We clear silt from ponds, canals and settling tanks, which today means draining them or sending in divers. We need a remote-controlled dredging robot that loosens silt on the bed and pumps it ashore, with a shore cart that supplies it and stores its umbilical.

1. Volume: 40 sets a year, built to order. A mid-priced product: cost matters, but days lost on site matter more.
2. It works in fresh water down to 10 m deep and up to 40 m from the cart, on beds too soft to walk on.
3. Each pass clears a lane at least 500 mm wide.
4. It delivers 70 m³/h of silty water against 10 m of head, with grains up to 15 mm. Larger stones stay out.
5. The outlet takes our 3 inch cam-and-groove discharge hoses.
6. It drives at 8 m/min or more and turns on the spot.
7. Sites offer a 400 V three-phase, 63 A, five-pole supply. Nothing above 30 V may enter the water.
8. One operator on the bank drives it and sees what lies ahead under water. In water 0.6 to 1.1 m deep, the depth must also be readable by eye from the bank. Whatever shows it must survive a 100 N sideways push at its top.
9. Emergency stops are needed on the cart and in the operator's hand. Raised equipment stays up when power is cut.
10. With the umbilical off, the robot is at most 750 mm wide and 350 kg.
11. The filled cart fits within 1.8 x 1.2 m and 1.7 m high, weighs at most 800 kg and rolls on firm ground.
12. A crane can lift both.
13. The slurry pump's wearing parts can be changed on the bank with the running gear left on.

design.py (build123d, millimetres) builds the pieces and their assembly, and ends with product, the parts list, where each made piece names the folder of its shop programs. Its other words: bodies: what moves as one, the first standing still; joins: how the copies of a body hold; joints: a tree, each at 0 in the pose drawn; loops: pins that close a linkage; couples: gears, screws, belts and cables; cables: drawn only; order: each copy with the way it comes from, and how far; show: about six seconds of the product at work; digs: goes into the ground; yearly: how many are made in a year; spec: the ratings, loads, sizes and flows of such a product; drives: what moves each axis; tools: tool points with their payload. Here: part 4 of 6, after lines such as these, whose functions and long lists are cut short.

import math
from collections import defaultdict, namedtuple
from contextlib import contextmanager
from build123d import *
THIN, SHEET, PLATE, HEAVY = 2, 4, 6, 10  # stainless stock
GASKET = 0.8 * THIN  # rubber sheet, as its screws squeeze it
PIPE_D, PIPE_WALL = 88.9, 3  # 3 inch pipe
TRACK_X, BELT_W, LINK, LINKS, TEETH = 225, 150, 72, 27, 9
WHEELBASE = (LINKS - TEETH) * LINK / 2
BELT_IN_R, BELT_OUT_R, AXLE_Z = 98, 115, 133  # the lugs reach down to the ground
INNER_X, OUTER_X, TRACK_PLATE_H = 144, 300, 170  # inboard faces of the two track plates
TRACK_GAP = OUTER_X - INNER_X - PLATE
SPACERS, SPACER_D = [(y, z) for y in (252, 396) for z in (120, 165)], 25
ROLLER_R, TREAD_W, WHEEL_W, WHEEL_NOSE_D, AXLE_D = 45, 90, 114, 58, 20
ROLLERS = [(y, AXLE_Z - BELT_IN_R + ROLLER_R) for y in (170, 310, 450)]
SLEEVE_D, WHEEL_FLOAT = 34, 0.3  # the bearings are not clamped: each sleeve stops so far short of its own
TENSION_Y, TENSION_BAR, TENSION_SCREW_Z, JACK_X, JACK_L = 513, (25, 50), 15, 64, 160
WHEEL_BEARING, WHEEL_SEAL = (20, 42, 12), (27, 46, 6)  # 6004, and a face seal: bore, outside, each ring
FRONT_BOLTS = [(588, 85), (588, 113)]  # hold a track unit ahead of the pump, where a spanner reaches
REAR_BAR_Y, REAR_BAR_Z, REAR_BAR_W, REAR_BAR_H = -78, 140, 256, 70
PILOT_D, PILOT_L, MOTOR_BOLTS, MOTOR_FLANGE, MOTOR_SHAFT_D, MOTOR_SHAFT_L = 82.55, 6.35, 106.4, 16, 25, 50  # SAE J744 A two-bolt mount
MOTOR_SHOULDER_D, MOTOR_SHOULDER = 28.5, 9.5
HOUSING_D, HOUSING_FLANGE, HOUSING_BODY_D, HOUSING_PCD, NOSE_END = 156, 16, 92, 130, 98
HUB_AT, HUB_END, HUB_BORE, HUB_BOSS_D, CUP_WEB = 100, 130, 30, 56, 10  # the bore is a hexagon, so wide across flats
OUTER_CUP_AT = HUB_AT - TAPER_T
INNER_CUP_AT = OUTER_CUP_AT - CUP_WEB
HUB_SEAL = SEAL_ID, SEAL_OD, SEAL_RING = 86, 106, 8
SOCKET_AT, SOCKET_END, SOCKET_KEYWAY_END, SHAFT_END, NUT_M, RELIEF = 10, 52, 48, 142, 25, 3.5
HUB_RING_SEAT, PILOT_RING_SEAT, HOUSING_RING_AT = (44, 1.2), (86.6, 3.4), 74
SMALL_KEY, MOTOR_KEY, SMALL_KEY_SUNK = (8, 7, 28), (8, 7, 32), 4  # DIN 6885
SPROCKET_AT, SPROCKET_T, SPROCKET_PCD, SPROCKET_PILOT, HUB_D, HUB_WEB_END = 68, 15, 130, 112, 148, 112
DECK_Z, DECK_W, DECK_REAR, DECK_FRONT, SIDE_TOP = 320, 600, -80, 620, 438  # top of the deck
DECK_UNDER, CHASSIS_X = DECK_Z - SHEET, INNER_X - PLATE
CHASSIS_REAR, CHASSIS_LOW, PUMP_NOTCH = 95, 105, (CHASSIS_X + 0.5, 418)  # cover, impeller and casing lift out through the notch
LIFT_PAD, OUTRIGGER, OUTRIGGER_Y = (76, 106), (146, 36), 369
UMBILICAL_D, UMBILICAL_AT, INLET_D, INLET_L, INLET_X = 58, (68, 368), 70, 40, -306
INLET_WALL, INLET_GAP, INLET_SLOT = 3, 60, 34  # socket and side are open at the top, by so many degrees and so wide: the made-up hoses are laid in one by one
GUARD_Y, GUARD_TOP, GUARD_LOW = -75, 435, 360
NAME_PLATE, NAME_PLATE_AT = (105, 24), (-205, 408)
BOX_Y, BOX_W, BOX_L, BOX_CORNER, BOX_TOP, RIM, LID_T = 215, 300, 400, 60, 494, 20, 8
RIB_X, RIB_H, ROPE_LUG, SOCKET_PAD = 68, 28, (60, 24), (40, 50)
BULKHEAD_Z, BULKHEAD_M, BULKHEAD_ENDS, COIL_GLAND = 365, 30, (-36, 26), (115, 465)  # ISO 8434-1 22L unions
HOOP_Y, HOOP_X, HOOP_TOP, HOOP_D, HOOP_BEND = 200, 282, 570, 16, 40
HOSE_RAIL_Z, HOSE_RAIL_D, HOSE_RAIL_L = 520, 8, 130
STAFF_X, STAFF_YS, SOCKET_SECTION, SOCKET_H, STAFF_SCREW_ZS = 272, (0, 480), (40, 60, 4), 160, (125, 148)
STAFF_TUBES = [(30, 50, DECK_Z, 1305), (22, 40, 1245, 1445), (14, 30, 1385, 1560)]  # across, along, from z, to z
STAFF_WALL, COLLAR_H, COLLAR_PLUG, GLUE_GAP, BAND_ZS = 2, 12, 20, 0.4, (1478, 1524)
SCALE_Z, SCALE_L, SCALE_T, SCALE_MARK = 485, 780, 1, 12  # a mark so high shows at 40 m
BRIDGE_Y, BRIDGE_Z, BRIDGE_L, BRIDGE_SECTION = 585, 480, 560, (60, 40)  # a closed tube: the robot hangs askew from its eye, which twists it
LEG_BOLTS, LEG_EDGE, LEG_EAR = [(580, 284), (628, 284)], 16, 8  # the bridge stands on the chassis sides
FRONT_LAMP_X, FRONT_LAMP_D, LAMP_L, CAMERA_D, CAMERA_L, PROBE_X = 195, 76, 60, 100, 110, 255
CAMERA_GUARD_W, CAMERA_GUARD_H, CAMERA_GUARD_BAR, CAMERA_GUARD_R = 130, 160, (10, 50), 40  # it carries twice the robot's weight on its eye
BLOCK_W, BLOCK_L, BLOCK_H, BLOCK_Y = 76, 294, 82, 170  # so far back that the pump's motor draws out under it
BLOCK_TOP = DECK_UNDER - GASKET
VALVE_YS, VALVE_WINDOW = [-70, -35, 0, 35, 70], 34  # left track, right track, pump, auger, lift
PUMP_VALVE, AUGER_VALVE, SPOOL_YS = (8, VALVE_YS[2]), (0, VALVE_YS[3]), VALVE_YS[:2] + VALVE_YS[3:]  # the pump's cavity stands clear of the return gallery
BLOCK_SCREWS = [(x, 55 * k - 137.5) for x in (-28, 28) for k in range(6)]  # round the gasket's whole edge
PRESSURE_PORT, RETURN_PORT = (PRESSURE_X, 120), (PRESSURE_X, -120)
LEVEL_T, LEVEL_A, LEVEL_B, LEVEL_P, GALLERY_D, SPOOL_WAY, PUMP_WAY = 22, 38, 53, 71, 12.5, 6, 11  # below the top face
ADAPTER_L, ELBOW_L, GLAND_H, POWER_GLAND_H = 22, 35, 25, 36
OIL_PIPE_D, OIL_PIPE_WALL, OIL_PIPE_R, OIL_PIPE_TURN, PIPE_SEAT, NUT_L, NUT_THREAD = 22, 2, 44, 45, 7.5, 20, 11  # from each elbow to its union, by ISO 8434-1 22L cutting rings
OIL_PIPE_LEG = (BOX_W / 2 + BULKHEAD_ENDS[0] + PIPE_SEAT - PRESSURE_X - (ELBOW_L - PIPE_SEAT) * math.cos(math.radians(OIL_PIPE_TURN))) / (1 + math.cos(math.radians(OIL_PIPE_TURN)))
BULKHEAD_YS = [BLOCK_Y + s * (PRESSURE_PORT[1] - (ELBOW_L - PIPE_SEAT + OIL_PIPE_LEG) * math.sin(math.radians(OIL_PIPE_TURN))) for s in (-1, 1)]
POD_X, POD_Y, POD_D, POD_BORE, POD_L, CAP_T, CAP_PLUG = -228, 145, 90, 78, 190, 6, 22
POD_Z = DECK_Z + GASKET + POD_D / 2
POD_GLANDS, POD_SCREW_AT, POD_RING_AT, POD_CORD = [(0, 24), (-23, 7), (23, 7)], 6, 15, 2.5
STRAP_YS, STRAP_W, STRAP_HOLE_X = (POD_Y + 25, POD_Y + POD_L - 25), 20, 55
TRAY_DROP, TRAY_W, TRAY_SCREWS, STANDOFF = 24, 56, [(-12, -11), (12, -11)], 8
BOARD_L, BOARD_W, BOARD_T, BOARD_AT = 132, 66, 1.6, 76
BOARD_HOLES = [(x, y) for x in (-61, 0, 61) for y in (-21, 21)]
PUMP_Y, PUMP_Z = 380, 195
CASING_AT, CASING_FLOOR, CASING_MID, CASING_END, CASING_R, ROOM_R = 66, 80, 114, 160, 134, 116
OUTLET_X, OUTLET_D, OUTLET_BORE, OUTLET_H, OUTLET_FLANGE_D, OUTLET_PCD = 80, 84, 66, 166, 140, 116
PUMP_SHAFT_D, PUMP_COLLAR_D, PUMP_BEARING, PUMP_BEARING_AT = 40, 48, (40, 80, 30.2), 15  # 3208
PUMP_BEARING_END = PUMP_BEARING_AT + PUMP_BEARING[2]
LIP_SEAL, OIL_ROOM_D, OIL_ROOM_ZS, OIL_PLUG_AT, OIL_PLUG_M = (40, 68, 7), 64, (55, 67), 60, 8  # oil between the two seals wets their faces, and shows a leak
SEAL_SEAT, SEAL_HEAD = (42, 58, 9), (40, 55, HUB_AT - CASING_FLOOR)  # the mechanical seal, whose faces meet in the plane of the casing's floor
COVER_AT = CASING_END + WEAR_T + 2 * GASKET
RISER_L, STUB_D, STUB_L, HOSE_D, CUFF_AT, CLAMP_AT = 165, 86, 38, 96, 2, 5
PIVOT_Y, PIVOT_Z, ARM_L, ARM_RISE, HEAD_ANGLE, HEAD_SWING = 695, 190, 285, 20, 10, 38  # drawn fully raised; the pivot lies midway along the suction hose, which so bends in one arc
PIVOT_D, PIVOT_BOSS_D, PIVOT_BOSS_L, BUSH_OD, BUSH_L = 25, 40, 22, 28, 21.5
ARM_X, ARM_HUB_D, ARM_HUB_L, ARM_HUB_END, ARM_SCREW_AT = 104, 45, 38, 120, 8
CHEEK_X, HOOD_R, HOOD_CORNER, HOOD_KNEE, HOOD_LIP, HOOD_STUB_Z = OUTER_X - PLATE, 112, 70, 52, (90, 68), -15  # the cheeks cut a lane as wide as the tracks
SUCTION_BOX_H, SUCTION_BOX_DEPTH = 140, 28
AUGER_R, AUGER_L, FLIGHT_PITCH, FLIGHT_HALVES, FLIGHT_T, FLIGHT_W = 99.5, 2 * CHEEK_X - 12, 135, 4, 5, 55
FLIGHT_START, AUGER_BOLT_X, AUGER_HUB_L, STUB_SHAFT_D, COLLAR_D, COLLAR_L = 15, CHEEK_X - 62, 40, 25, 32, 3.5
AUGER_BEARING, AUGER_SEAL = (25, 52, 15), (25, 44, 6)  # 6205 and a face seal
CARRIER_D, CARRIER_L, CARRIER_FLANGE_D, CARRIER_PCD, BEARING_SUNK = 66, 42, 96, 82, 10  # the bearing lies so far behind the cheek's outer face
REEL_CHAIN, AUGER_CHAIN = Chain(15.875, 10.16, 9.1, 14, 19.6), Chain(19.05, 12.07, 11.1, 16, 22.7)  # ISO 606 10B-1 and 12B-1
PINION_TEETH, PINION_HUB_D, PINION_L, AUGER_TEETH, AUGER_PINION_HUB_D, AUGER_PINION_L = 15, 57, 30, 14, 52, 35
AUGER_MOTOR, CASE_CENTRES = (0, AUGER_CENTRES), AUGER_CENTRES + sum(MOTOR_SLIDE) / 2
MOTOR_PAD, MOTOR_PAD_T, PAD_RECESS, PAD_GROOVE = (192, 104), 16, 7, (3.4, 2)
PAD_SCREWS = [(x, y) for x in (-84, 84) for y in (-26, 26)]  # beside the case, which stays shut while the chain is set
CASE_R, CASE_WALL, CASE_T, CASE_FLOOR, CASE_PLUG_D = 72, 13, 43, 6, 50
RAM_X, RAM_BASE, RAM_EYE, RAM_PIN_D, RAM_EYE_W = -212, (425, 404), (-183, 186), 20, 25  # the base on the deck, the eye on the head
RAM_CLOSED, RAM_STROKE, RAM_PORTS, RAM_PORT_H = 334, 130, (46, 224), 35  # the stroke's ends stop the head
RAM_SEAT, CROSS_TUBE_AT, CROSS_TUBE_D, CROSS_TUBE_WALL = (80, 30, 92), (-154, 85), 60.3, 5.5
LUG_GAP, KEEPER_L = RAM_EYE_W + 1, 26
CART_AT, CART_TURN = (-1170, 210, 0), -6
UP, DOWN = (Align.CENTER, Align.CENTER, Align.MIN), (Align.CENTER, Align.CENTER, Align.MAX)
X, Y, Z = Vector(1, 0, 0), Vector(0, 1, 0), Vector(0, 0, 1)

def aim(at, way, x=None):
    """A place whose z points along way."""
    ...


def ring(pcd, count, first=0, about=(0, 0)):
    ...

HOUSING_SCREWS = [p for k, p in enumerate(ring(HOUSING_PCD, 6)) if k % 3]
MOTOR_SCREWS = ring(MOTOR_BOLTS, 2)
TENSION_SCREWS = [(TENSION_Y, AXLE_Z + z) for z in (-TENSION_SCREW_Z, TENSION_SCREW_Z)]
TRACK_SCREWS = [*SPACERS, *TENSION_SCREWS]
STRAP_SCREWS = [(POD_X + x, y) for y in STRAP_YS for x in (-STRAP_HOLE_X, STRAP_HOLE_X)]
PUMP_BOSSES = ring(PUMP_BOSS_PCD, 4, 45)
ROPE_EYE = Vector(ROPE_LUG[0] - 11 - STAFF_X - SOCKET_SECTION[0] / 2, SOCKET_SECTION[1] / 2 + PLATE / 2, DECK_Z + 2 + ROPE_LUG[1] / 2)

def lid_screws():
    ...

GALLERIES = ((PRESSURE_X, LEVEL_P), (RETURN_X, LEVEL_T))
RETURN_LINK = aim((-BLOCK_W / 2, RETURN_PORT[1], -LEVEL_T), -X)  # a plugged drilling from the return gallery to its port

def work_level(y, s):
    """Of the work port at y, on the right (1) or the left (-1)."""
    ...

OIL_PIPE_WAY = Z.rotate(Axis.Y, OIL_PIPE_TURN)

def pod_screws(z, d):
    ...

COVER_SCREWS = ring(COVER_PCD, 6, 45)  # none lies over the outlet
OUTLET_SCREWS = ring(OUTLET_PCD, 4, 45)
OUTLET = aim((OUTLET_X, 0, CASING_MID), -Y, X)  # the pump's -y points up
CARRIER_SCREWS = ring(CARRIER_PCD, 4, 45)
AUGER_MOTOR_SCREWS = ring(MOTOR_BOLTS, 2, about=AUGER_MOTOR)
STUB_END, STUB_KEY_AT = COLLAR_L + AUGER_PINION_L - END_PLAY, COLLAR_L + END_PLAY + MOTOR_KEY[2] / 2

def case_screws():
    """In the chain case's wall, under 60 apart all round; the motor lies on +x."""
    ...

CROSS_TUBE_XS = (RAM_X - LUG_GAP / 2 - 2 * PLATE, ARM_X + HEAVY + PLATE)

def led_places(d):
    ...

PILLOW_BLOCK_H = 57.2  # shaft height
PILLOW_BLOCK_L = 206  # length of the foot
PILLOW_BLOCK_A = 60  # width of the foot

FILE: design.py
PILLOW_BLOCK_E = 159  # bolt spacing
PILLOW_BLOCK_HOLE = 20  # bolt slot width
PILLOW_BLOCK_SLOT = 25  # bolt slot length
PILLOW_BLOCK_G = 21  # foot thickness at the bolts
PILLOW_BLOCK_TOP = 114  # height in all
PILLOW_BLOCK_BODY = 38  # width of the housing round the bearing
PILLOW_BLOCK_BORE = 50  # shaft diameter
PILLOW_BLOCK_SEAT = 90  # ball seat of the insert
PILLOW_BLOCK_B = 51.6  # inner ring's length
PILLOW_BLOCK_SHORT = 19  # inner ring from the middle to its short end
PILLOW_BLOCK_BO = 24  # insert's outer ring width
PILLOW_BLOCK_RIM = 62.5  # inner ring's outside
PILLOW_BLOCK_GRUB = 10  # two grub screws, 120 degrees apart
PILLOW_BLOCK_KEY = 5  # hexagon key for them
PILLOW_BLOCK_END = 9  # grub screws from the long end


def make_pillow_block_housing():
    hub = PILLOW_BLOCK_TOP - PILLOW_BLOCK_H
    with BuildPart() as housing:
        with BuildSketch():
            RectangleRounded(PILLOW_BLOCK_L, PILLOW_BLOCK_A, 0.3 * PILLOW_BLOCK_A)
        extrude(amount=PILLOW_BLOCK_G)
        fillet(housing.edges().group_by(Axis.Z)[-1], 2)
        with BuildSketch(Plane.XZ):
            with Locations((0, PILLOW_BLOCK_H)):
                Circle(hub)
            Polygon((-1.12 * hub, 0.5 * PILLOW_BLOCK_G), (1.12 * hub, 0.5 * PILLOW_BLOCK_G), (hub, PILLOW_BLOCK_H), (-hub, PILLOW_BLOCK_H), align=None)
        extrude(amount=PILLOW_BLOCK_BODY / 2, both=True)
        split(bisect_by=Plane.XY)  # nothing hangs below the foot
        with Locations(Pos(0, 0, PILLOW_BLOCK_H) * Rot(0, 40, 0)):  # the grease nipple
            Cylinder(3.5, hub + 3, align=(Align.CENTER, Align.CENTER, Align.MIN))
            Cylinder(2.2, hub + 7, align=(Align.CENTER, Align.CENTER, Align.MIN))
        with Locations((0, 0, PILLOW_BLOCK_H)):
            Sphere(PILLOW_BLOCK_SEAT / 2 + 0.2, mode=Mode.SUBTRACT)  # the insert swivels in this seat
        with Locations((0, PILLOW_BLOCK_BODY / 2, PILLOW_BLOCK_H)):
            Box(PILLOW_BLOCK_BO + 0.6, PILLOW_BLOCK_BODY, PILLOW_BLOCK_SEAT + 0.4, mode=Mode.SUBTRACT)  # the insert goes in here, turned on edge
        Box(1.7 * hub, PILLOW_BLOCK_A - 14, 0.6 * PILLOW_BLOCK_G, mode=Mode.SUBTRACT)  # hollow below
        with BuildSketch():
            with Locations((-PILLOW_BLOCK_E / 2, 0), (PILLOW_BLOCK_E / 2, 0)):
                SlotOverall(PILLOW_BLOCK_SLOT, PILLOW_BLOCK_HOLE)
        extrude(amount=PILLOW_BLOCK_G, mode=Mode.SUBTRACT)
    return housing.part


def make_pillow_block_outer_ring():
    with BuildPart() as ring:
        Sphere(PILLOW_BLOCK_SEAT / 2)
        Cylinder(PILLOW_BLOCK_SEAT, PILLOW_BLOCK_BO, mode=Mode.INTERSECT)
        Cylinder(PILLOW_BLOCK_RIM / 2 + 0.05, PILLOW_BLOCK_BO, mode=Mode.SUBTRACT)
        with Locations((0, 0, -PILLOW_BLOCK_BO / 2), (0, 0, PILLOW_BLOCK_BO / 2)):
            Cylinder(0.2 * PILLOW_BLOCK_RIM + 0.3 * PILLOW_BLOCK_SEAT, 2.4, mode=Mode.SUBTRACT)  # the seals lie a little deep
    return Location((0, 0, PILLOW_BLOCK_H), (90, 0, 0)) * ring.part


def make_pillow_block_inner_ring():
    with BuildPart() as ring:
        Cylinder(PILLOW_BLOCK_RIM / 2, PILLOW_BLOCK_B, align=(Align.CENTER, Align.CENTER, Align.MIN))
        chamfer(ring.edges().filter_by(GeomType.CIRCLE), 0.6)
        Cylinder(PILLOW_BLOCK_BORE / 2, 3 * PILLOW_BLOCK_B, mode=Mode.SUBTRACT)
        for turn in (80, -160):
            side = Pos(0, 0, PILLOW_BLOCK_B - PILLOW_BLOCK_END) * Rot(0, 0, turn) * Pos(PILLOW_BLOCK_RIM / 2, 0, 0) * Rot(0, 90, 0)
            with Locations(side):
                Cylinder(PILLOW_BLOCK_GRUB / 2, 1.6, mode=Mode.SUBTRACT)  # a grub screw, just under the surface
            with BuildSketch(Plane(side)):
                RegularPolygon(PILLOW_BLOCK_KEY / math.sqrt(3), 6)
            extrude(amount=-3, mode=Mode.SUBTRACT)
    return Location((0, PILLOW_BLOCK_SHORT, PILLOW_BLOCK_H), (90, 0, 0)) * ring.part


SHAFT_CLIP_T = 1.75  # ring thickness
SHAFT_CLIP_LUG = 6  # height of the lugs, across the ring
SHAFT_CLIP_B = 4.4  # ring's width opposite the gap
SHAFT_CLIP_HOLE = 2.5  # plier holes
SHAFT_CLIP_WIDE = 5.0  # width of a lug, along the ring
SHAFT_CLIP_GROOVE = 37.5  # groove diameter
SHAFT_CLIP_GAP = 5.6  # gap between the lugs, fitted


def make_shaft_clip_ring():
    inner = SHAFT_CLIP_GROOVE / 2  # it sits on the groove's floor
    across = SHAFT_CLIP_GAP / 2 + SHAFT_CLIP_WIDE / 2  # from the middle to a plier hole
    with BuildPart() as ring:
        with BuildSketch() as flat:
            with Locations((0, 0.2 * SHAFT_CLIP_B)):
                Circle(inner + 0.8 * SHAFT_CLIP_B)  # off centre: the ring thins towards its lugs
            with Locations((-across, -0.6 * inner), (across, -0.6 * inner)):
                Rectangle(SHAFT_CLIP_WIDE, inner + SHAFT_CLIP_LUG, align=(Align.CENTER, Align.MAX))
            Circle(inner + SHAFT_CLIP_LUG, mode=Mode.INTERSECT)
            Circle(inner, mode=Mode.SUBTRACT)
            Rectangle(SHAFT_CLIP_GAP, inner + 2 * SHAFT_CLIP_LUG, align=(Align.CENTER, Align.MAX), mode=Mode.SUBTRACT)
            fillet(flat.vertices(), 0.15 * SHAFT_CLIP_B)
            down = math.sqrt((inner + SHAFT_CLIP_LUG - SHAFT_CLIP_HOLE) ** 2 - across**2)
            with Locations((-across, -down), (across, -down)):
                Circle(SHAFT_CLIP_HOLE / 2, mode=Mode.SUBTRACT)  # for the pliers
        extrude(amount=SHAFT_CLIP_T)
    return ring.part


BORE_CLIP_T = 2.5  # ring thickness
BORE_CLIP_LUG = 8.5  # height of the lugs, across the ring
BORE_CLIP_B = 7  # ring's width opposite the gap
BORE_CLIP_HOLE = 3  # plier holes
BORE_CLIP_GROOVE = 83.5  # groove diameter
BORE_CLIP_GAP = 10.0  # gap between the lugs, fitted


def make_bore_clip_ring():
    outer = BORE_CLIP_GROOVE / 2  # it presses on the groove's floor
    reach, across = outer - BORE_CLIP_LUG + BORE_CLIP_HOLE, BORE_CLIP_GAP / 2 + BORE_CLIP_HOLE  # a plier hole from the middle of the ring, and of the gap
    turn = math.asin(across / reach)
    with BuildPart() as ring:
        with BuildSketch() as flat:
            Circle(outer + BORE_CLIP_B)
            with Locations((0, -0.2 * BORE_CLIP_B)):
                Circle(outer - 0.8 * BORE_CLIP_B, mode=Mode.SUBTRACT)  # off centre: the ring thins towards its lugs
            with Locations(Location((0, 0, 0), (0, 0, math.degrees(turn)))):
                with Locations((-BORE_CLIP_GAP / 4, -outer)):
                    Rectangle(2 * BORE_CLIP_HOLE + BORE_CLIP_GAP / 2, 2 * BORE_CLIP_LUG)
            mirror(about=Plane.YZ)
            Circle(outer, mode=Mode.INTERSECT)
            Rectangle(BORE_CLIP_GAP, 2 * outer, align=(Align.CENTER, Align.MAX), mode=Mode.SUBTRACT)
            fillet(flat.vertices(), 0.2 * BORE_CLIP_B)
            with Locations(*[(side * across, -reach * math.cos(turn)) for side in (-1, 1)]):
                Circle(BORE_CLIP_HOLE / 2, mode=Mode.SUBTRACT)  # for the pliers
        extrude(amount=BORE_CLIP_T)
    return ring.part


CABLE_TIE_BUNDLE = UMBILICAL_D  # diameter of the bundle that it is drawn round
CABLE_TIE_W = 7.6  # strap width
CABLE_TIE_T = 1.6  # strap thickness
CABLE_TIE_HEAD_L = 11.8  # head length, along the strap
CABLE_TIE_HEAD_W = 12  # width over all, across the head
CABLE_TIE_HEAD_H = 7.6  # head height, outward from the bundle
CABLE_TIE_TAIL = 45  # left standing beyond the head


def make_cable_tie_tie():
    r = CABLE_TIE_BUNDLE / 2
    with BuildPart() as tie:
        with Locations((-r - CABLE_TIE_T / 2, 0, -r - CABLE_TIE_HEAD_H / 2)):
            Box(CABLE_TIE_HEAD_L, CABLE_TIE_HEAD_W, CABLE_TIE_HEAD_H)
            fillet(tie.edges().filter_by(Axis.Z), CABLE_TIE_HEAD_L / 5)
            fillet(tie.faces().sort_by(Axis.Z)[0].edges(), CABLE_TIE_T / 3)
            Box(CABLE_TIE_T * 2, CABLE_TIE_W + 0.6, CABLE_TIE_HEAD_H, mode=Mode.SUBTRACT)  # the slot for the tail
            with Locations((0, 0, CABLE_TIE_HEAD_H / 2)):
                Box(CABLE_TIE_T, CABLE_TIE_W, CABLE_TIE_HEAD_H + CABLE_TIE_TAIL, align=DOWN)
        with BuildSketch(Plane.XZ):  # the strap leaves the head sideways and comes back down into it
            Circle(r + CABLE_TIE_T)
            with Locations((-(r + CABLE_TIE_T) / 2, -(r + CABLE_TIE_T) / 2)):
                Rectangle(r + CABLE_TIE_T, r + CABLE_TIE_T)
            Circle(r, mode=Mode.SUBTRACT)
            with Locations((-r / 2, -r / 2)):
                Rectangle(r, r, mode=Mode.SUBTRACT)
        extrude(amount=CABLE_TIE_W / 2, both=True)
    return tie.part


# ---------------------------------------------------------------- Where each copy goes, in the order of assembly

PLACES, BODIES, JOINS, JOINTS, COUPLES, DRIVES, ORDER = defaultdict(list), defaultdict(list), [], [], [], [], []
FRAMES, STEPS = [Location()], [ORDER]


def point(at, frame=None):
    return [round(v, 4) + 0.0 for v in ((FRAMES[-1] if frame is None else frame) * Pos(Vector(at))).position]


def direction(way):
    return [round(b - a, 6) + 0.0 for a, b in zip(FRAMES[-1].position, (FRAMES[-1] * Pos(Vector(way))).position)]


@contextmanager
def within(place):
    """Places and ways inside are given in this frame."""
    FRAMES.append(FRAMES[-1] * place)
    yield
    FRAMES.pop()


@contextmanager
def aside(name, way, travel=0):
    """What is put inside is built apart, and then comes in as one."""
    STEPS.append([])
    yield
    steps = STEPS.pop()
    ORDER.insert(next((k for k, s in enumerate(ORDER) if "group" not in s), len(ORDER)), {"group": name, "steps": steps})
    step([f"@{name}"], way, travel)


def step(names, way, travel):
    """way: where they come from; or a list of moves, from their place outward."""
    if not STEPS[-1]:
        how = {}
    elif isinstance(way, list):
        how = {"path": [[round(v, 2) for v in direction(move)] for move in way]}
    else:
        how = {"from": direction(way), "travel": travel}
    STEPS[-1].append({"put": names, **how})


def wind(piece, place, body="chassis", how="wound"):
    """A belt, chain or ring that is formed in its place."""
    name = copy(piece, place, body)
    STEPS[-1].append({"put": [name], "in_place": how})
    return name


def copy(piece, place, body="chassis"):
    PLACES[piece].append(FRAMES[-1] * place)
    name = f"{piece}-{len(PLACES[piece])}"
    BODIES[body].append(name)
    return name


def put(piece, places, way=None, travel=0, body="chassis", **joins):
    """One step. joins: weld=copy or copies, press=..., and so on."""
    names = [copy(piece, place, body) for place in (places if isinstance(places, list) else [places])]
    step(names, way, travel)
    for kind, others in joins.items():
        JOINS.extend([name, other, kind] for name in names for other in ([others] if isinstance(others, str) else others))
    return names if isinstance(places, list) else names[0]


def unit(parts, way, travel):
    """The parts (piece, place, body) of one bought unit, in one step."""
    names = [copy(*part) for part in parts]
    step(names, way, travel)
    return names


def screws(piece, spots, way, body="chassis", then=()):
    """Screws whose heads seat at spots and face along way; then: further moves out."""
    out = SCREWS[piece][2] + 2
    return put(piece, [aim(spot, way) for spot in spots], [way * out, *then] if then else way, out, body)


def lock_nuts(m, spots, way, then=()):
    put(f"Lock nut M{m}", [aim(spot, way) for spot in spots], [way * 16, *then] if then else way, 16)


def hinge(name, on, at, axis, **more):
    JOINTS.append({"name": name, "type": "hinge", "on": on, "moves": name, "at": point(at), "axis": direction(axis), **more})


def side(x):
    """For a plate drawn in (y, z), from x toward +x."""
    return aim((x, 0, 0), X, Y)


def across(y):
    """For a plate drawn in (x, z), from y toward -y."""
    return aim((0, y, 0), -Y, X)


def sided(s, x, t):
    """A plate t thick whose inboard face lies at x, on the right (1) or the left (-1)."""
    return side(x if s > 0 else -x - t)


SCREWS = {
    "Housing screw": ("ISO4762", 10, 20), "Motor screw": ("ISO4762", 12, 30), "Flange screw": ("ISO4762", 16, 30), "Sprocket screw": ("ISO4762", 8, 40), "Cap screw M8": ("ISO4762", 8, 20),
    "Short cap screw M8": ("ISO4762", 8, 16), "Roller screw": ("ISO10642", 8, 20), "Hexagon bolt M8": ("ISO4017", 8, 20), "Track bolt": ("ISO4017", 10, 25), "Chassis bolt": ("ISO4017", 10, 30),
    "Jack screw": ("ISO4017", 10, JACK_L), "Rear bar screw": ("ISO4762", 10, 25), "Pump screw": ("ISO4762", 12, 80), "Cover screw": ("ISO4762", 8, 30), "Lid screw": ("ISO4762", 6, 16),
    "Button screw M6": ("ISO7380", 6, 12), "Button screw M8": ("ISO7380", 8, 12), "Case screw": ("ISO4762", 6, 50), "Auger bolt": ("ISO4762", 8, 100), "Cap screw M4": ("ISO4762", 4, 10),
    "Pod screw": ("ISO7380", 4, 12), "Board screw": ("ISO4762", 3, 6), "Pillow block bolt": ("ISO4017", 16, 90), "Panel screw": ("TAPPING", 4.8, 13),
    "Long button screw M6": ("ISO7380", 6, 16), "Long button screw M8": ("ISO7380", 8, 20), "Cap screw M6": ("ISO4762", 6, 20), "Union screw": ("ISO4762", 8, 35),
}


def fit_cartridge(body):
    """The housing, both cups, the shaft with its cone, and the second cone; gives the housing's name."""
    housing, cups = put("Drive housing", Location()), (aim((0, 0, INNER_CUP_AT), -Z), Pos(0, 0, OUTER_CUP_AT))
    put("Taper bearing cup", cups[0], -Z, INNER_CUP_AT + 2, press=housing)
    put("Taper bearing cup", cups[1], Z, 20, press=housing)
    with aside(f"{body} shaft", -Z, SHAFT_END + 2):
        shaft = put("Drive shaft", Location(), body=body)
        put("Taper bearing cone", cups[0], Z, 92, body, press=shaft)
    put("Taper bearing cone", cups[1], Z, 62, body, press=shaft)
    return housing


def close_cartridge(body, housing):
    """Face seal, hub with sprocket, and nut; the bearings are packed with grease, and the nut sets their play. Gives the sprocket's name."""
    put("Fixed seal ring", Pos(0, 0, HUB_AT - 2 * SEAL_RING), Z, 62, press=housing)
    with aside(f"{body} hub", Z, 80):
        hub = put("Sprocket hub", Location(), body=body)
        put("Moving seal ring", Pos(0, 0, HUB_AT - SEAL_RING), -Z, 24, body, press=hub)
        put("Hub O-ring", Pos(0, 0, HUB_AT + HUB_RING_SEAT[1] / 2), -Z, 26, body)
        wheel = put("Sprocket", Pos(0, 0, SPROCKET_AT), -Z, 10, body)
        screws("Sprocket screw", [(*p, HUB_WEB_END) for p in ring(SPROCKET_PCD, 6)], Z, body)
    put("Shaft nut", Pos(0, 0, HUB_END), Z, 35, body)
    return wheel


def mount_motor(piece, body, turn=0, way=-Z):
    """On the cartridge's own face, through the window of the plate that carries it; the O-ring seals round its pilot."""
    put("Pilot O-ring", Pos(0, 0, PILOT_RING_SEAT[1] / 2), -Z, 14)
    motor = unit([(piece, Rot(0, 0, turn), "chassis"), (f"{piece} shaft", Location(), body)], way, MOTOR_SHAFT_L + 2)
    screws("Motor screw", [(*p, -MOTOR_FLANGE) for p in MOTOR_SCREWS], -Z)
    return motor


def weld_chassis():
    deck = put("Deck", Location())
    sides = [put("Chassis side", sided(s, CHASSIS_X, PLATE), -Z, 20, weld=deck) for s in (-1, 1)]
    put("Pump bulkhead", across(PUMP_Y), -Z, 215, weld=[deck, *sides])
    put("Chassis tie", Pos(0, CHASSIS_REAR + 70, CHASSIS_LOW), -Z, 10, weld=sides)
    put("Pump skid", Location(), -Z, 60, weld=sides)
    for s, plate in zip((-1, 1), sides):
        put("Outrigger", aim((s * INNER_X, OUTRIGGER_Y + s * HEAVY / 2, DECK_UNDER), Y * -s, X * s), X * s, 160, weld=[deck, plate])
        put("Weld nut M10", [aim((s * INNER_X, *p), X * s) for p in LEG_BOLTS], X * s, 160, weld=plate)
        put("Lifting pad", sided(s, DECK_W / 2 - SHEET - PLATE, PLATE), Z, 115, weld=deck)
    bosses = [put("Pivot boss", aim((s * (INNER_X - PIVOT_BOSS_L), PIVOT_Y, PIVOT_Z), X * s), X * s, 25, weld=plate) for s, plate in zip((-1, 1), sides)]
    walls = [put("Right box wall", Pos(0, BOX_Y, DECK_Z), Z, 20, weld=deck)]
    walls.append(put("Left box wall", Location((0, BOX_Y, DECK_Z), (0, 0, 180)), Z, 180, weld=[deck, *walls]))
    put("Deck rib", [sided(s, RIB_X, PLATE) * Pos(BOX_Y, DECK_Z + RIB_H / 2) for s in (-1, 1)], Z, 180, weld=[deck])
    put("Box rim", Pos(0, BOX_Y, BOX_TOP), Z, 10, weld=walls)
    put("Ram seat", aim((-INNER_X, RAM_BASE[0], DECK_UNDER - RAM_SEAT[1] / 2), -X, Y), -X, 160, weld=[deck, sides[0]])
    for x in (RAM_X - LUG_GAP / 2 - PLATE, RAM_X + LUG_GAP / 2):
        put("Ram lug", aim((x, *RAM_BASE), X, Y), Z, 130, weld=deck)
    for s, y in [(s, y) for s in (-1, 1) for y in STAFF_YS]:
        holder = put("Staff socket", Pos(s * STAFF_X, y, DECK_Z), Z, 125, weld=deck)
        put("Socket pad", sided(s, STAFF_X + SOCKET_SECTION[0] / 2, SHEET) * Pos(y, SIDE_TOP - 5 - SOCKET_PAD[1] / 2), Z, 100, weld=[deck, holder])
        put("Socket nut", [aim((s * STAFF_X, y - SOCKET_SECTION[1] / 2, DECK_Z + z), -Y) for z in STAFF_SCREW_ZS], -Y, 10, weld=holder)
        if (s, y) == (-1, STAFF_YS[0]):
            put("Rope lug", aim(ROPE_EYE + Y * PLATE / 2, -Y), Z, 130, weld=holder)
    socket = put("Umbilical socket", aim((INLET_X, *UMBILICAL_AT), X, Z.rotate(Axis.X, INLET_GAP / 2)), -X, INLET_L, weld=deck)
    guard = put("Rear guard", Location(), Z, 130, weld=deck)
    put("Tow plate", Location(), -Y, 60, weld=deck)
    put("Lamp bracket", Location(), -Y, 130, weld=deck)
    hoop = put("Guard hoop", Pos(0, HOOP_Y, DECK_Z), Z, 190, weld=deck)
    put("Hose rail", aim((HOOP_X + 30 - HOSE_RAIL_L, HOOP_Y - (HOOP_D + HOSE_RAIL_D) / 2, HOSE_RAIL_Z), X), -Y, 20, weld=hoop)
    put("Name plate", aim((NAME_PLATE_AT[0], GUARD_Y, NAME_PLATE_AT[1]), -Y), -Y, 10, weld=guard)
    for s, boss in zip((-1, 1), bosses):
        put("Pivot bush", aim((s * (INNER_X - PIVOT_BOSS_L), PIVOT_Y, PIVOT_Z), X * -s), X * -s, 25, press=boss)
    return socket


def fit_oil_pipe(s, port, y):
    """An elbow and its pipe; then the union comes through the wall and its lock nut, on to the pipe's other end."""
    way = X.rotate(Axis.Z, -s * OIL_PIPE_TURN)
    at, corner = Vector(port[0], BLOCK_Y + port[1], BULKHEAD_Z), (Z + OIL_PIPE_WAY) * OIL_PIPE_LEG
    put("Supply elbow", aim((at.X, at.Y, BLOCK_TOP), Z, way), Z, 200)
    with aside(f"oil pipe {s}", [way * (NUT_THREAD + 1), Z * 180]), within(aim(at + way * (ELBOW_L - PIPE_SEAT), way, Z.cross(way) * s)):
        pipe = put("Oil pipe", Location())
        for end, out in ((Vector(), -Z), (corner, OIL_PIPE_WAY)):
            put("Pipe nut", aim(end - out * PIPE_SEAT, -out, Y), out, NUT_L, crimp=pipe)
    put("Bulkhead nut", aim((BOX_W / 2 - SHEET, y, BULKHEAD_Z), -X), [X * -9, Z * 180])
    put("Bulkhead union", aim((BOX_W / 2, y, BULKHEAD_Z), X), X, 2 - BULKHEAD_ENDS[0])


def fit_valves():
    with within(Pos(0, BLOCK_Y, BLOCK_TOP)):
        with aside("valve block", [Z * -120, Y * -450]):
            put("Valve block", Location())
            for end in (-1, 1):
                put("Gallery plug", [aim((x, end * BLOCK_L / 2, -level), Y * end) for x, level in GALLERIES], Y * end, 14)
            put("Gallery plug", RETURN_LINK, -X, 14)
            for s in (-1, 1):
                for piece, ys in (("Work port adapter", VALVE_YS[2:4]), ("Metering adapter", VALVE_YS[:2] + VALVE_YS[4:])):
                    put(piece, [aim((s * BLOCK_W / 2, y, -work_level(y, s)), X * s) for y in ys], X * s, 14)
            put("Block gasket", Location(), Z, 5)
            put("Cartridge valve", [Pos(0, y) for y in SPOOL_YS if y != AUGER_VALVE[1]], Z, LEVEL_P)
            put("Auger valve", Pos(*AUGER_VALVE), Z, LEVEL_P)
            put("Pump valve", Pos(*PUMP_VALVE), Z, LEVEL_P)
        screws("Short cap screw M8", [(*p, GASKET + SHEET) for p in BLOCK_SCREWS], Z, then=[Z * 180])
    for s, port, y in zip((-1, 1), (RETURN_PORT, PRESSURE_PORT), BULKHEAD_YS):
        fit_oil_pipe(s, port, y)
    put("Cable gland", aim((-BOX_W / 2, *COIL_GLAND), -X), -X, 10)
    put("Gland nut M16", aim((SHEET - BOX_W / 2, *COIL_GLAND), X), [X * 40, Z * 100])


PUMP = aim((0, PUMP_Y, PUMP_Z), Y, X)


def fit_pump_bearings():
    """Gives the names of the housing and the shaft."""
    body, seat = "impeller", Pos(0, 0, PUMP_BEARING_AT)
    with within(PUMP):
        with aside("pump cartridge", Z, 300):
            housing = put("Pump housing", Location())
            put("Lip seal", Pos(0, 0, OIL_ROOM_ZS[0] - LIP_SEAL[2]), -Z, OIL_ROOM_ZS[0] + 2, press=housing)
            with aside("pump shaft", -Z, SHAFT_END + 2):
                shaft = put("Pump shaft", Location(), body=body)
                inner, outer = unit([("Pump bearing inner ring", seat, body), ("Pump bearing outer ring", seat)], Z, SHAFT_END)
                JOINS.extend([[inner, shaft, "press"], [outer, housing, "press"]])
                put("Shaft circlip", Pos(0, 0, PUMP_BEARING_END), Z, HUB_AT, body, snap=shaft)
            put("Bore circlip", Pos(0, 0, PUMP_BEARING_AT - BORE_CLIP_T), -Z, PUMP_BEARING_AT + 2, snap=housing)
            for s in (-1, 1):
                put("Oil plug", aim((0, s * (HOUSING_BODY_D / 2 - 0.5), OIL_PLUG_AT), Y * s), Y * s, 12)
        screws("Housing screw", [(*p, -PLATE) for p in HOUSING_SCREWS], -Z)
    return housing, shaft


def fit_cuff(place, body, name):
    """One end of the suction hose, on a stub at place."""
    with within(place):
        with aside(name, Z, STUB_L + 2):
            cuff = put("Hose cuff", Pos(0, 0, CUFF_AT), body=body)
            put("Hose clamp", Pos(0, 0, CLAMP_AT), Z, STUB_L, body, clamp=cuff)
    return cuff


def fit_pump(housing, shaft):
    body = "impeller"
    with within(PUMP):
        hinge(body, "chassis", (0, 0, HUB_AT), Z)
        put("Pump spacer", [Pos(*p) for p in PUMP_BOSSES], Z, 280)
        wind("Housing O-ring", Pos(0, 0, HOUSING_RING_AT), how="opened")
        put("Pump casing", Location(), [Z * 80, Y * -400])
        screws("Pump screw", [(*p, -PLATE) for p in PUMP_BOSSES], -Z)
        over_shaft = [Z * 104, Y * -400]
        put("Seal seat", Pos(0, 0, CASING_FLOOR - SEAL_SEAT[2]), over_shaft, press=housing)
        put("Seal head", Pos(0, 0, CASING_FLOOR), over_shaft, body=body, press=shaft)
        put("Impeller", Location(), over_shaft, body=body)
        put("Shaft nut", Pos(0, 0, HUB_END), Z, 35, body)
        DRIVES.append({"joint": body, "by": mount_motor("Pump motor", body, way=[Z * (SOCKET_AT - MOTOR_SHAFT_L - 1), Y * 13, Z * -17, Y * 300]), "rated": 50, "peak": 58, "speed": 12000})
        lifted = [Z * 26, Y * -400]
        for piece, z in (("Cover gasket", CASING_END), ("Wear plate", CASING_END + GASKET), ("Cover gasket", COVER_AT - GASKET)):
            put(piece, Pos(0, 0, z), lifted)
        with aside("pump cover", lifted), within(Pos(0, 0, COVER_AT)):
            cover = put("Pump cover", Location())
            stub = put("Hose stub", Pos(0, 0, PLATE), Z, 10, weld=cover)
        screws("Cover screw", [(*p, COVER_AT + PLATE) for p in COVER_SCREWS], Z, then=[Z * STUB_L, Y * -400])
        JOINS.append([fit_cuff(Location((0, 0, COVER_AT + PLATE), (0, 0, 180)), "chassis", "pump cuff"), stub, "clamp"])
        with within(OUTLET * Pos(0, 0, OUTLET_H)):
            put("Riser gasket", Location(), Z, 10)
            with aside("riser", [Z * 3, Y * 200]):
                flange = put("Riser flange", Pos(0, 0, GASKET))
                pipe = put("Riser pipe", Pos(0, 0, GASKET + HEAVY), Z, 10, weld=flange)
                put("Cam adapter", Pos(0, 0, GASKET + HEAVY + RISER_L), Z, 10, weld=pipe)
            for s in (-1, 1):
                screws("Chassis bolt", [(*p, GASKET + HEAVY) for p in OUTLET_SCREWS if p[0] * s > 0], Z, then=[X * s * 20, Z * 260])


def fit_wheel(body, s, y, z, build):
    """A roller or the idler on its fixed axle, filled with grease between two face seals; gives the running wheel's name."""
    with within(aim((s * TRACK_X, y, z), X * s)):
        hinge(body, "chassis", (0, 0, 0), Z * s)
        with aside(body, Z, 20):
            hub, wheel = build()
            axle = put("Wheel axle", Pos(0, 0, -TRACK_GAP / 2), Z, 135)
            for end in (-1, 1):
                seat = aim((0, 0, end * (TREAD_W / 2 - WHEEL_BEARING[2])), Z * end)
                inner, outer = unit([("Wheel bearing inner ring", seat, "chassis"), ("Wheel bearing outer ring", seat, body)], Z * end, 45)
                JOINS.extend([[inner, axle, "press"], [outer, hub, "press"]])  # the inner ring is a push fit, held by its sleeve
                with within(aim((0, 0, 0), Z * end)):
                    put("Wheel seal moving ring", Pos(0, 0, TREAD_W / 2), Z, 32, body, press=hub)
                    with aside(f"{body} sleeve {end}", Z, 32):
                        sleeve = put("Axle sleeve", Location(), glue=axle)  # retaining compound, which seals it too
                        put("Wheel seal fixed ring", Pos(0, 0, TREAD_W / 2 + WHEEL_SEAL[2]), -Z, 14, press=sleeve)
    return wheel

def fit_track(s, name):
    body, out = f"{name} sprocket", X * s
    inner, outer = s * INNER_X, s * (OUTER_X + PLATE)

    def idler():
        hub = put("Idler hub", Location(), body=f"{name} idler")
        return hub, put("Idler disc", Pos(0, 0, -SPROCKET_T / 2), Z, 67, f"{name} idler", weld=hub)

    with aside(f"{name} track unit", out, 145):
        plate = put("Inner track plate", sided(s, INNER_X, PLATE))
        put("Rear bar bracket", aim((0, REAR_BAR_Y + PLATE * (s > 0), REAR_BAR_Z), Y * -s, out), -out, 10, weld=plate)
        put("Weld nut M10", [aim((s * (INNER_X + PLATE), *p), out) for p in FRONT_BOLTS], out, 10, weld=plate)
        with within(aim((s * (INNER_X + PLATE), 0, AXLE_Z), out, -Y)):
            hinge(body, "chassis", (0, 0, SPROCKET_AT + SPROCKET_T / 2), Z * s)
            with aside(f"{name} final drive", Z, 10):
                driver = close_cartridge(body, fit_cartridge(body))
            screws("Housing screw", [(*p, -PLATE) for p in HOUSING_SCREWS], -Z)
            DRIVES.append({"joint": body, "by": mount_motor("Travel motor", body, 90 + 90 * s), "rated": 270, "peak": 400, "speed": 84})
        wheels = {}
        for k, (y, z) in enumerate(ROLLERS, 1):
            wheels[f"{name} roller {k}"] = fit_wheel(f"{name} roller {k}", s, y, z, lambda: [put("Roller", Location(), body=f"{name} roller {k}")] * 2)
        screws("Cap screw M8", [(inner, *p) for p in ROLLERS], -out)
        wheels[f"{name} idler"] = fit_wheel(f"{name} idler", s, WHEELBASE, AXLE_Z, idler)
        put("Washer M8", aim((inner, WHEELBASE, AXLE_Z), -out), -out, 5)
        screws("Hexagon bolt M8", [(inner - s * 1.6, WHEELBASE, AXLE_Z)], -out)
        with aside(f"{name} tensioner", Z, 130):
            put("Tension bar", aim((s * TRACK_X, TENSION_Y, AXLE_Z), X, Y))
            jacks = [s * TRACK_X + x for x in (-JACK_X, JACK_X)]
            put("Jack nut", [aim((x, TENSION_Y - TENSION_BAR[0] / 2, AXLE_Z), -Y) for x in jacks], -Y, 10)
            screws("Jack screw", [(x, WHEELBASE - SLEEVE_D / 2 - JACK_L, AXLE_Z) for x in jacks], -Y)
        screws("Track bolt", [(inner, *p) for p in TENSION_SCREWS], -out)
        put("Track spacer", [aim((s * (INNER_X + PLATE), *p), out) for p in SPACERS], out, 160)
        belt = wind("Track belt", aim((s * TRACK_X, 0, AXLE_Z), X, Y))
        put(f"{name.capitalize()} track cover", sided(s, OUTER_X, PLATE), out, 10)
        screws("Roller screw", [(outer, *p) for p in ROLLERS], out)
        screws("Track bolt", [(outer, *p) for p in TRACK_SCREWS], out)
        put("Washer M8", aim((outer, WHEELBASE, AXLE_Z), out), out, 5)
        screws("Hexagon bolt M8", [(outer + s * 1.6, WHEELBASE, AXLE_Z)], out)
    for bolts, then in ((SPACERS[:2], [Z * -200]), (SPACERS[2:], [Y * 60, Z * 400])):
        screws("Chassis bolt", [(s * CHASSIS_X, *p) for p in bolts], -out, then=then)
    screws("Track bolt", [(s * CHASSIS_X, *p) for p in FRONT_BOLTS], -out)
    COUPLES.extend({"follows": follower, "drive": body, "between": [wheel, driver], "belt": belt} for follower, wheel in wheels.items())


HOOD_STUB = aim((0, -HOOD_R - SUCTION_BOX_DEPTH, HOOD_STUB_Z), -Y)
HEAD = Location((0, PIVOT_Y, PIVOT_Z), (HEAD_ANGLE, 0, 0)) * Pos(0, ARM_L, ARM_RISE)
RAM_REACH = Vector(point((RAM_X, *RAM_EYE), HEAD)) - Vector(RAM_X, *RAM_BASE)
RAM = aim((RAM_X, *RAM_BASE), X.cross(RAM_REACH), RAM_REACH)


def weld_head():
    body = "head lift"
    hood = put("Hood", Location(), body=body)
    put("Left cheek", sided(-1, CHEEK_X, PLATE), -X, 10, body, weld=hood)
    put("Right cheek", sided(1, CHEEK_X, PLATE), X, 10, body, weld=hood)
    put("Screen", aim((0, SHEET - HOOD_R, HOOD_STUB_Z), -Y), -Y, 10, body, weld=hood)
    box = put("Suction box", Location(), -Y, 10, body, weld=hood)
    stub = put("Hose stub", HOOD_STUB, -Y, 10, body, weld=box)
    plates = []
    for s in (-1, 1):
        plates.append(put("Lift arm", sided(s, ARM_X, HEAVY), -Y, 35, body, weld=[hood, box]))
        put("Arm hub", aim((s * (ARM_HUB_END - ARM_HUB_L), -ARM_L, -ARM_RISE), X * s, Z), X * s, 36, body, weld=plates[-1])
    for x in (RAM_X - LUG_GAP / 2 - PLATE, RAM_X + LUG_GAP / 2):
        plates.append(put("Head lug", side(x), Z - Y, 20, body, weld=hood))
    put("Cross tube", aim((CROSS_TUBE_XS[0], *CROSS_TUBE_AT), X), X, 380, body, weld=plates)
    JOINS.append([fit_cuff(HOOD_STUB, body, "hood cuff"), stub, "clamp"])


def fit_auger():
    head, body, face = "head lift", "auger", CHEEK_X + PLATE
    hinge(body, head, (0, 0, 0), X)
    with aside("auger", Y.rotate(Axis.X, -30), 220), within(aim((0, 0, 0), X, Y)):
        tube = put("Auger tube", Location(), body=body)
        turn = 360 * (AUGER_BOLT_X - FLIGHT_START) / FLIGHT_PITCH - 90  # keeps the flights clear of the bolts
        for s, flight in ((1, "Left hand flight"), (-1, "Right hand flight")):
            put("Auger hub", Pos(0, 0, s * AUGER_BOLT_X), Z * s, 80, body, weld=tube)
            for k in range(FLIGHT_HALVES):
                put(flight, aim((0, 0, s * (FLIGHT_START + k * FLIGHT_PITCH / 2)), Z * s, X.rotate(Axis.Z, turn + 180 * k)), Z * s, AUGER_L / 2, body, weld=tube)
    for s, stub in ((-1, "Drive stub"), (1, "Idle stub")):
        with within(aim((s * face, 0, 0), X * s, Z)):
            moving = put("Auger seal moving ring", Pos(0, 0, -CARRIER_L - AUGER_SEAL[2]), Z, CARRIER_L + 10, body)  # inside the tube's end, out of the sand's way
            with aside(f"auger bearing {s}", Z, CARRIER_L + 2):
                carrier = put("Bearing carrier", Location(), body=head)
                put("Auger seal fixed ring", Pos(0, 0, -CARRIER_L), -Z, 10, head, press=carrier)
                seat = Pos(0, 0, -BEARING_SUNK - AUGER_BEARING[2])
                inner, outer = unit([("Auger bearing inner ring", seat, body), ("Auger bearing outer ring", seat, head)], Z, 35)
                JOINS.append([outer, carrier, "press"])
            if s < 0:
                with aside("drive stub", Z, 95):
                    put(stub, Pos(0, 0, -BEARING_SUNK), body=body, press=[inner, moving])
                    put("Stub key", aim((STUB_SHAFT_D / 2 - SMALL_KEY_SUNK, 0, STUB_KEY_AT - BEARING_SUNK), X, Z), X, 10, body)
            else:
                put(stub, Pos(0, 0, -BEARING_SUNK), Z, 95, body, press=[inner, moving])
        put("Auger bolt", aim((s * AUGER_BOLT_X, PIPE_D / 2, 0), Y), Y, 102, body)
        put("Lock nut M8", aim((s * AUGER_BOLT_X, -PIPE_D / 2, 0), -Y), [Y * -14, Z * 55, Y * 260], body=body)
    screws("Button screw M6", [(-face - PLATE, *p) for p in CARRIER_SCREWS], -X, head)
    put("Cap gasket", side(face + PLATE), X, 10, head)
    put("Bearing cap", side(face + PLATE + GASKET), X, 10, head)
    screws("Cap screw M6", [(face + PLATE + GASKET + SHEET, *p) for p in CARRIER_SCREWS], X, head)


def fit_auger_drive():
    head, body, rotor, face = "head lift", "auger", "auger motor", CHEEK_X + PLATE
    with within(aim((-CHEEK_X, *AUGER_MOTOR), X, Y)):
        with aside("motor pad", Z, 15):
            put("Motor pad", Location(), body=head)
            put("Pilot O-ring", Pos(0, 0, PAD_GROOVE[1] / 2), -Z, 5, head)
            put("Pilot O-ring", Pos(0, 0, MOTOR_PAD_T - PILOT_RING_SEAT[1] / 2), Z, 5, head)
        put("Lock washer M10", [aim((*p, -PLATE), -Z) for p in PAD_SCREWS], -Z, 5, head)
        screws("Housing screw", [(*p, -PLATE - 2) for p in PAD_SCREWS], -Z, head)
    pad = Vector(MOTOR_PAD_T - CHEEK_X, *AUGER_MOTOR)
    hinge(rotor, head, pad, X)
    motor = unit([("Auger motor", aim(pad, -X, -Y), head), ("Auger motor shaft", aim(pad, -X, Z), rotor)], X, MOTOR_SHAFT_L + 2)
    put("Lock washer M12", [aim((pad.X + MOTOR_FLANGE, *p), X) for p in AUGER_MOTOR_SCREWS], [X * 5, Z * 150], body=head)
    screws("Motor screw", [(pad.X + MOTOR_FLANGE + 2.5, *p) for p in AUGER_MOTOR_SCREWS], X, head, [Z * 150])
    put("Pinion spacer", aim(pad - X * MOTOR_SHOULDER, -X, Z), -X, MOTOR_SHAFT_L, rotor)
    end, pinions = BEARING_SUNK - face - COLLAR_L - AUGER_PINION_L, []
    chain_x = end + AUGER_CHAIN.tooth / 2
    for at, on in (((0, 0), body), (AUGER_MOTOR, rotor)):
        pinions.append(put("Auger pinion", aim((chain_x, *at), X, Z), -X, AUGER_PINION_L + 2, on))
        put("End washer", aim((end, *at), -X), -X, 5, on)
        screws("Long button screw M8", [(end - SHEET, *at)], -X, on)
    chain = wind("Auger chain", aim((chain_x, 0, 0), X, Z), head)
    COUPLES.append({"follows": rotor, "drive": body, "between": pinions[::-1], "belt": chain})
    DRIVES.append({"joint": body, "by": motor, "rated": 140, "peak": 160, "speed": 600})
    put("Case gasket", aim((-face, 0, 0), -X, Z), -X, CASE_T, head)
    with within(aim((-face - GASKET, 0, 0), -X, Z)):  # the chain runs in grease; the carrier is bedded in flange sealant
        with aside("chain case", Z, CASE_T):
            put("Chain case", Location(), body=head)
            put("Case plug", Pos(0, 0, CASE_T), Z, 14, head)
            put("Case plug nut", aim((0, 0, CASE_T - CASE_FLOOR), -Z), -Z, CASE_T, head)
        screws("Case screw", [(*p, CASE_T) for p in case_screws()], Z, head)


def fit_pinion(piece, chain, length, place, body):
    with within(place):
        pinion = put(piece, Location(), -Z, length + 2, body)
        put("Pinion set screw", aim((0, MOTOR_SHAFT_D / 2 + 16, length - chain.tooth / 2 - 10), Y), Y, 24, body)
    return pinion


def fit_head():
    body = "head lift"
    hinge(body, "chassis", (0, PIVOT_Y, PIVOT_Z), X, range=[-HEAD_SWING, 0])
    with aside("head", Y, 260), within(HEAD):
        weld_head()
        fit_auger()
        fit_auger_drive()
    with within(HEAD):
        for s in (-1, 1):
            x = s * (ARM_HUB_END - ARM_HUB_L)
            put("Pivot pin", aim((x, -ARM_L, -ARM_RISE), X * -s), X * -s, 62, body)
            put("Set screw M8", Pos(x + s * ARM_SCREW_AT, -ARM_L, PIVOT_D / 2 - 0.03 + 10 - ARM_RISE), Z, 12, body)
    out = RAM_REACH.length - RAM_CLOSED
    ram = unit([("Lift cylinder barrel", RAM, "ram swing"), ("Lift cylinder rod", RAM * Pos(out, 0, 0), "ram stroke")], Z, 70)
    eye = point((RAM_X, *RAM_EYE), HEAD)
    for frame, at, on in ((Location(), RAM_BASE, "chassis"), (HEAD, RAM_EYE, body)):
        with within(frame * aim((RAM_X + LUG_GAP / 2 + PLATE, *at), X, -Z)):
            with aside(f"{on} ram pin", [Z * 42, X * -200]):
                pin = put("Ram pin", Location(), body=on)
                put("Pin keeper", Location(), Z, 10, on, weld=pin)
            screws("Button screw M6", [(KEEPER_L, 0, SHEET)], Z, on, [X * -200])
    hinge("ram swing", "chassis", (RAM_X, *RAM_BASE), X)
    JOINTS.append({"name": "ram stroke", "type": "slide", "on": "ram swing", "moves": "ram stroke", "at": eye, "axis": direction(RAM_REACH.normalized())})
    DRIVES.append({"joint": body, "by": ram, "rated": 1800, "peak": 2000, "speed": 9, "brake": True})  # 12 kN on a lever of 0.16 to 0.22 m; the brake is its valve's load check
    return {"between": ["ram stroke", body], "at": eye, "axis": [1, 0, 0]}


def fit_pod():
    put("Pod pad", Pos(POD_X, POD_Y + POD_L / 2, DECK_Z), [Z * 150, Y * -450], glue="Deck-1")
    with aside("pod", [Z * 150, X * 8, Y * -450]), within(aim((POD_X, POD_Y, POD_Z), Y, -X)):
        put("Pod tube", Location())
        for place, rear in ((Location(), True), (aim((0, 0, POD_L), -Z, -X), False)):
            with within(place):
                with aside(f"pod cap {2 - rear}", -Z, POD_L if rear else CAP_PLUG + 2):
                    put("Pod cap", Location())
                    wind("Pod O-ring", Pos(0, 0, POD_RING_AT), how="opened")
                    put("Cable gland", [aim((*p, -CAP_T), -Z) for p in POD_GLANDS[::1 + rear]], -Z, 10)
                    if rear:
                        unit([(piece, aim((*POD_GLANDS[1], -CAP_T), -Z)) for piece in ("Supply socket", "Supply plug")], -Z, 10)
                        fit_board()
                for spot in pod_screws(POD_SCREW_AT, POD_D):
                    put("Pod screw", spot, Plane(spot).z_dir, 14)
    put("Pod strap", [Pos(POD_X, y, DECK_Z) for y in STRAP_YS], [Z * 125, X * -25, Z * 200])
    screws("Long button screw M6", [(*p, DECK_Z + THIN) for p in STRAP_SCREWS], Z, then=[Z * 120, X * -8, Z * 200])
    lock_nuts(6, [(*p, DECK_UNDER) for p in STRAP_SCREWS], -Z, [X * -200])


def fit_board():
    with within(aim((0, -TRAY_DROP, CAP_PLUG), Y, Z)):
        with aside("tray", X, 10):
            tray = put("Pod tray", Location())
            put("Board standoff", [Pos(BOARD_AT + x, y) for x, y in BOARD_HOLES], -Z, 10, press=tray)
        screws("Cap screw M4", [(THIN, x, TRAY_DROP + z) for x, z in TRAY_SCREWS], X)
        put("Driver board", Pos(BOARD_AT, 0, STANDOFF), Z, 10)
        screws("Board screw", [(BOARD_AT + x, y, STANDOFF + BOARD_T) for x, y in BOARD_HOLES], Z)


def fit_lamp(name, place, d=0, then=(), way=Z):
    with within(place):
        parts = [(f"{name} body", Location()), (f"{name} lens", Location())]
        if d:
            parts += [(f"{name} optic", aim((0, LAMP_L / 2 - 8, d / 2 + 5), Y) * Pos(*p, 2)) for p in led_places(d)]
        unit(parts, way, 10)
        screws("Short cap screw M8", [(0, 0, -SHEET)], -Z, then=then)


def fit_top():
    put("Lid gasket", Pos(0, BOX_Y, BOX_TOP + PLATE), Z, 10)
    put("Lid", Pos(0, BOX_Y, BOX_TOP + PLATE + GASKET), [Z * 26, Y * -520])
    screws("Lid screw", [(x, BOX_Y + y, BOX_TOP + PLATE + GASKET + LID_T) for x, y in lid_screws()], Z)
    with aside("front bridge", Z, 230):
        bridge, below = put("Bridge", aim((-BRIDGE_L / 2, BRIDGE_Y, BRIDGE_Z - BRIDGE_SECTION[1] / 2), X, Y)), [Z * -BRIDGE_SECTION[1]]
        put("Bridge leg", [sided(s, CHASSIS_X - PLATE, PLATE) for s in (-1, 1)], -Z, BRIDGE_SECTION[1], weld=bridge)
        with within(Pos(0, BRIDGE_Y, BRIDGE_Z)):
            put("Camera guard", Location(), Z, 10, weld=bridge)
            put("Lifting eye", Pos(0, 0, CAMERA_GUARD_H), Z, 28)
            put("Eye bolt nut", aim((0, 0, CAMERA_GUARD_H - CAMERA_GUARD_BAR[0]), -Z), [Z * -20, Y * 60])
            for x in (-FRONT_LAMP_X, FRONT_LAMP_X):
                fit_lamp("Front lamp", Pos(x, 0), then=below)
            fit_lamp("Camera", Location(), then=below, way=[Z * 2, Y * CAMERA_L])
            put("Sonar probe", Pos(PROBE_X, 0), Z, 10)
            screws("Short cap screw M8", [(PROBE_X, 0, -SHEET)], -Z, then=below)
    for s in (-1, 1):
        for y, z in LEG_BOLTS:
            screws("Track bolt", [(s * (CHASSIS_X - PLATE), y, z)], X * -s, then=[X * -s * 14, Y * (BRIDGE_Y + BRIDGE_SECTION[0] - y), Z * 450])


def fit_staff(name, x, y):
    play = (SOCKET_SECTION[1] - STAFF_TUBES[0][1]) / 2 - SOCKET_SECTION[2]  # the set screws push the staff to the socket's far wall
    with within(Pos(x, y + play, 0)):
        with aside(name, Z, SOCKET_H + 5):
            collar = None
            for piece, cap, (_, _, low, high) in zip(("Lower staff", "Middle staff", "Upper staff"), ("Lower collar", "Middle collar", "Staff cap"), STAFF_TUBES):
                tube = put(piece, Pos(0, 0, low), Z, 80, glue=collar or [])
                if not collar:
                    for strip, way, deep in (("Staff scale", X if x > 0 else -X, STAFF_TUBES[0][0]), ("Narrow scale", Y if y > 0 else -Y, STAFF_TUBES[0][1])):
                        put(strip, aim(way * (deep / 2) + Z * SCALE_Z, way, Z), way, 5, glue=tube)  # on foam tape, which lets acrylic and aluminium grow apart
                if cap == "Staff cap":
                    put("Staff band", [Pos(0, 0, z) for z in BAND_ZS], Z, 90, glue=tube)
                collar = put(cap, Pos(0, 0, high), Z, COLLAR_PLUG + 2, glue=tube)
        put("Staff screw", [aim((0, -STAFF_TUBES[0][1] / 2 - 16, DECK_Z + z), -Y) for z in STAFF_SCREW_ZS], -Y, 18)


CART = Location(CART_AT, (0, 0, CART_TURN))


EARTH_TAGS = defaultdict(list)


def fit_earth(name, place, on, *turns):
    """A welded stud, left bare of paint, with a tag for each lead; notes each tag's mouth and a corner beyond it."""
    with within(place):
        put("Earth stud", Location(), Z, 5, weld=on)
        for k, turn in enumerate(turns, 1):
            tag = Location((0, 0, k), (0, 0, turn))
            put("Earth tag", tag, Z, 18)
            EARTH_TAGS[name].append([Vector(point((x, 0, 3.5), CART.inverse() * FRAMES[-1] * tag)) for x in (22, 46)])
        lock_nuts(6, [(0, 0, len(turns) + 1)], Z)
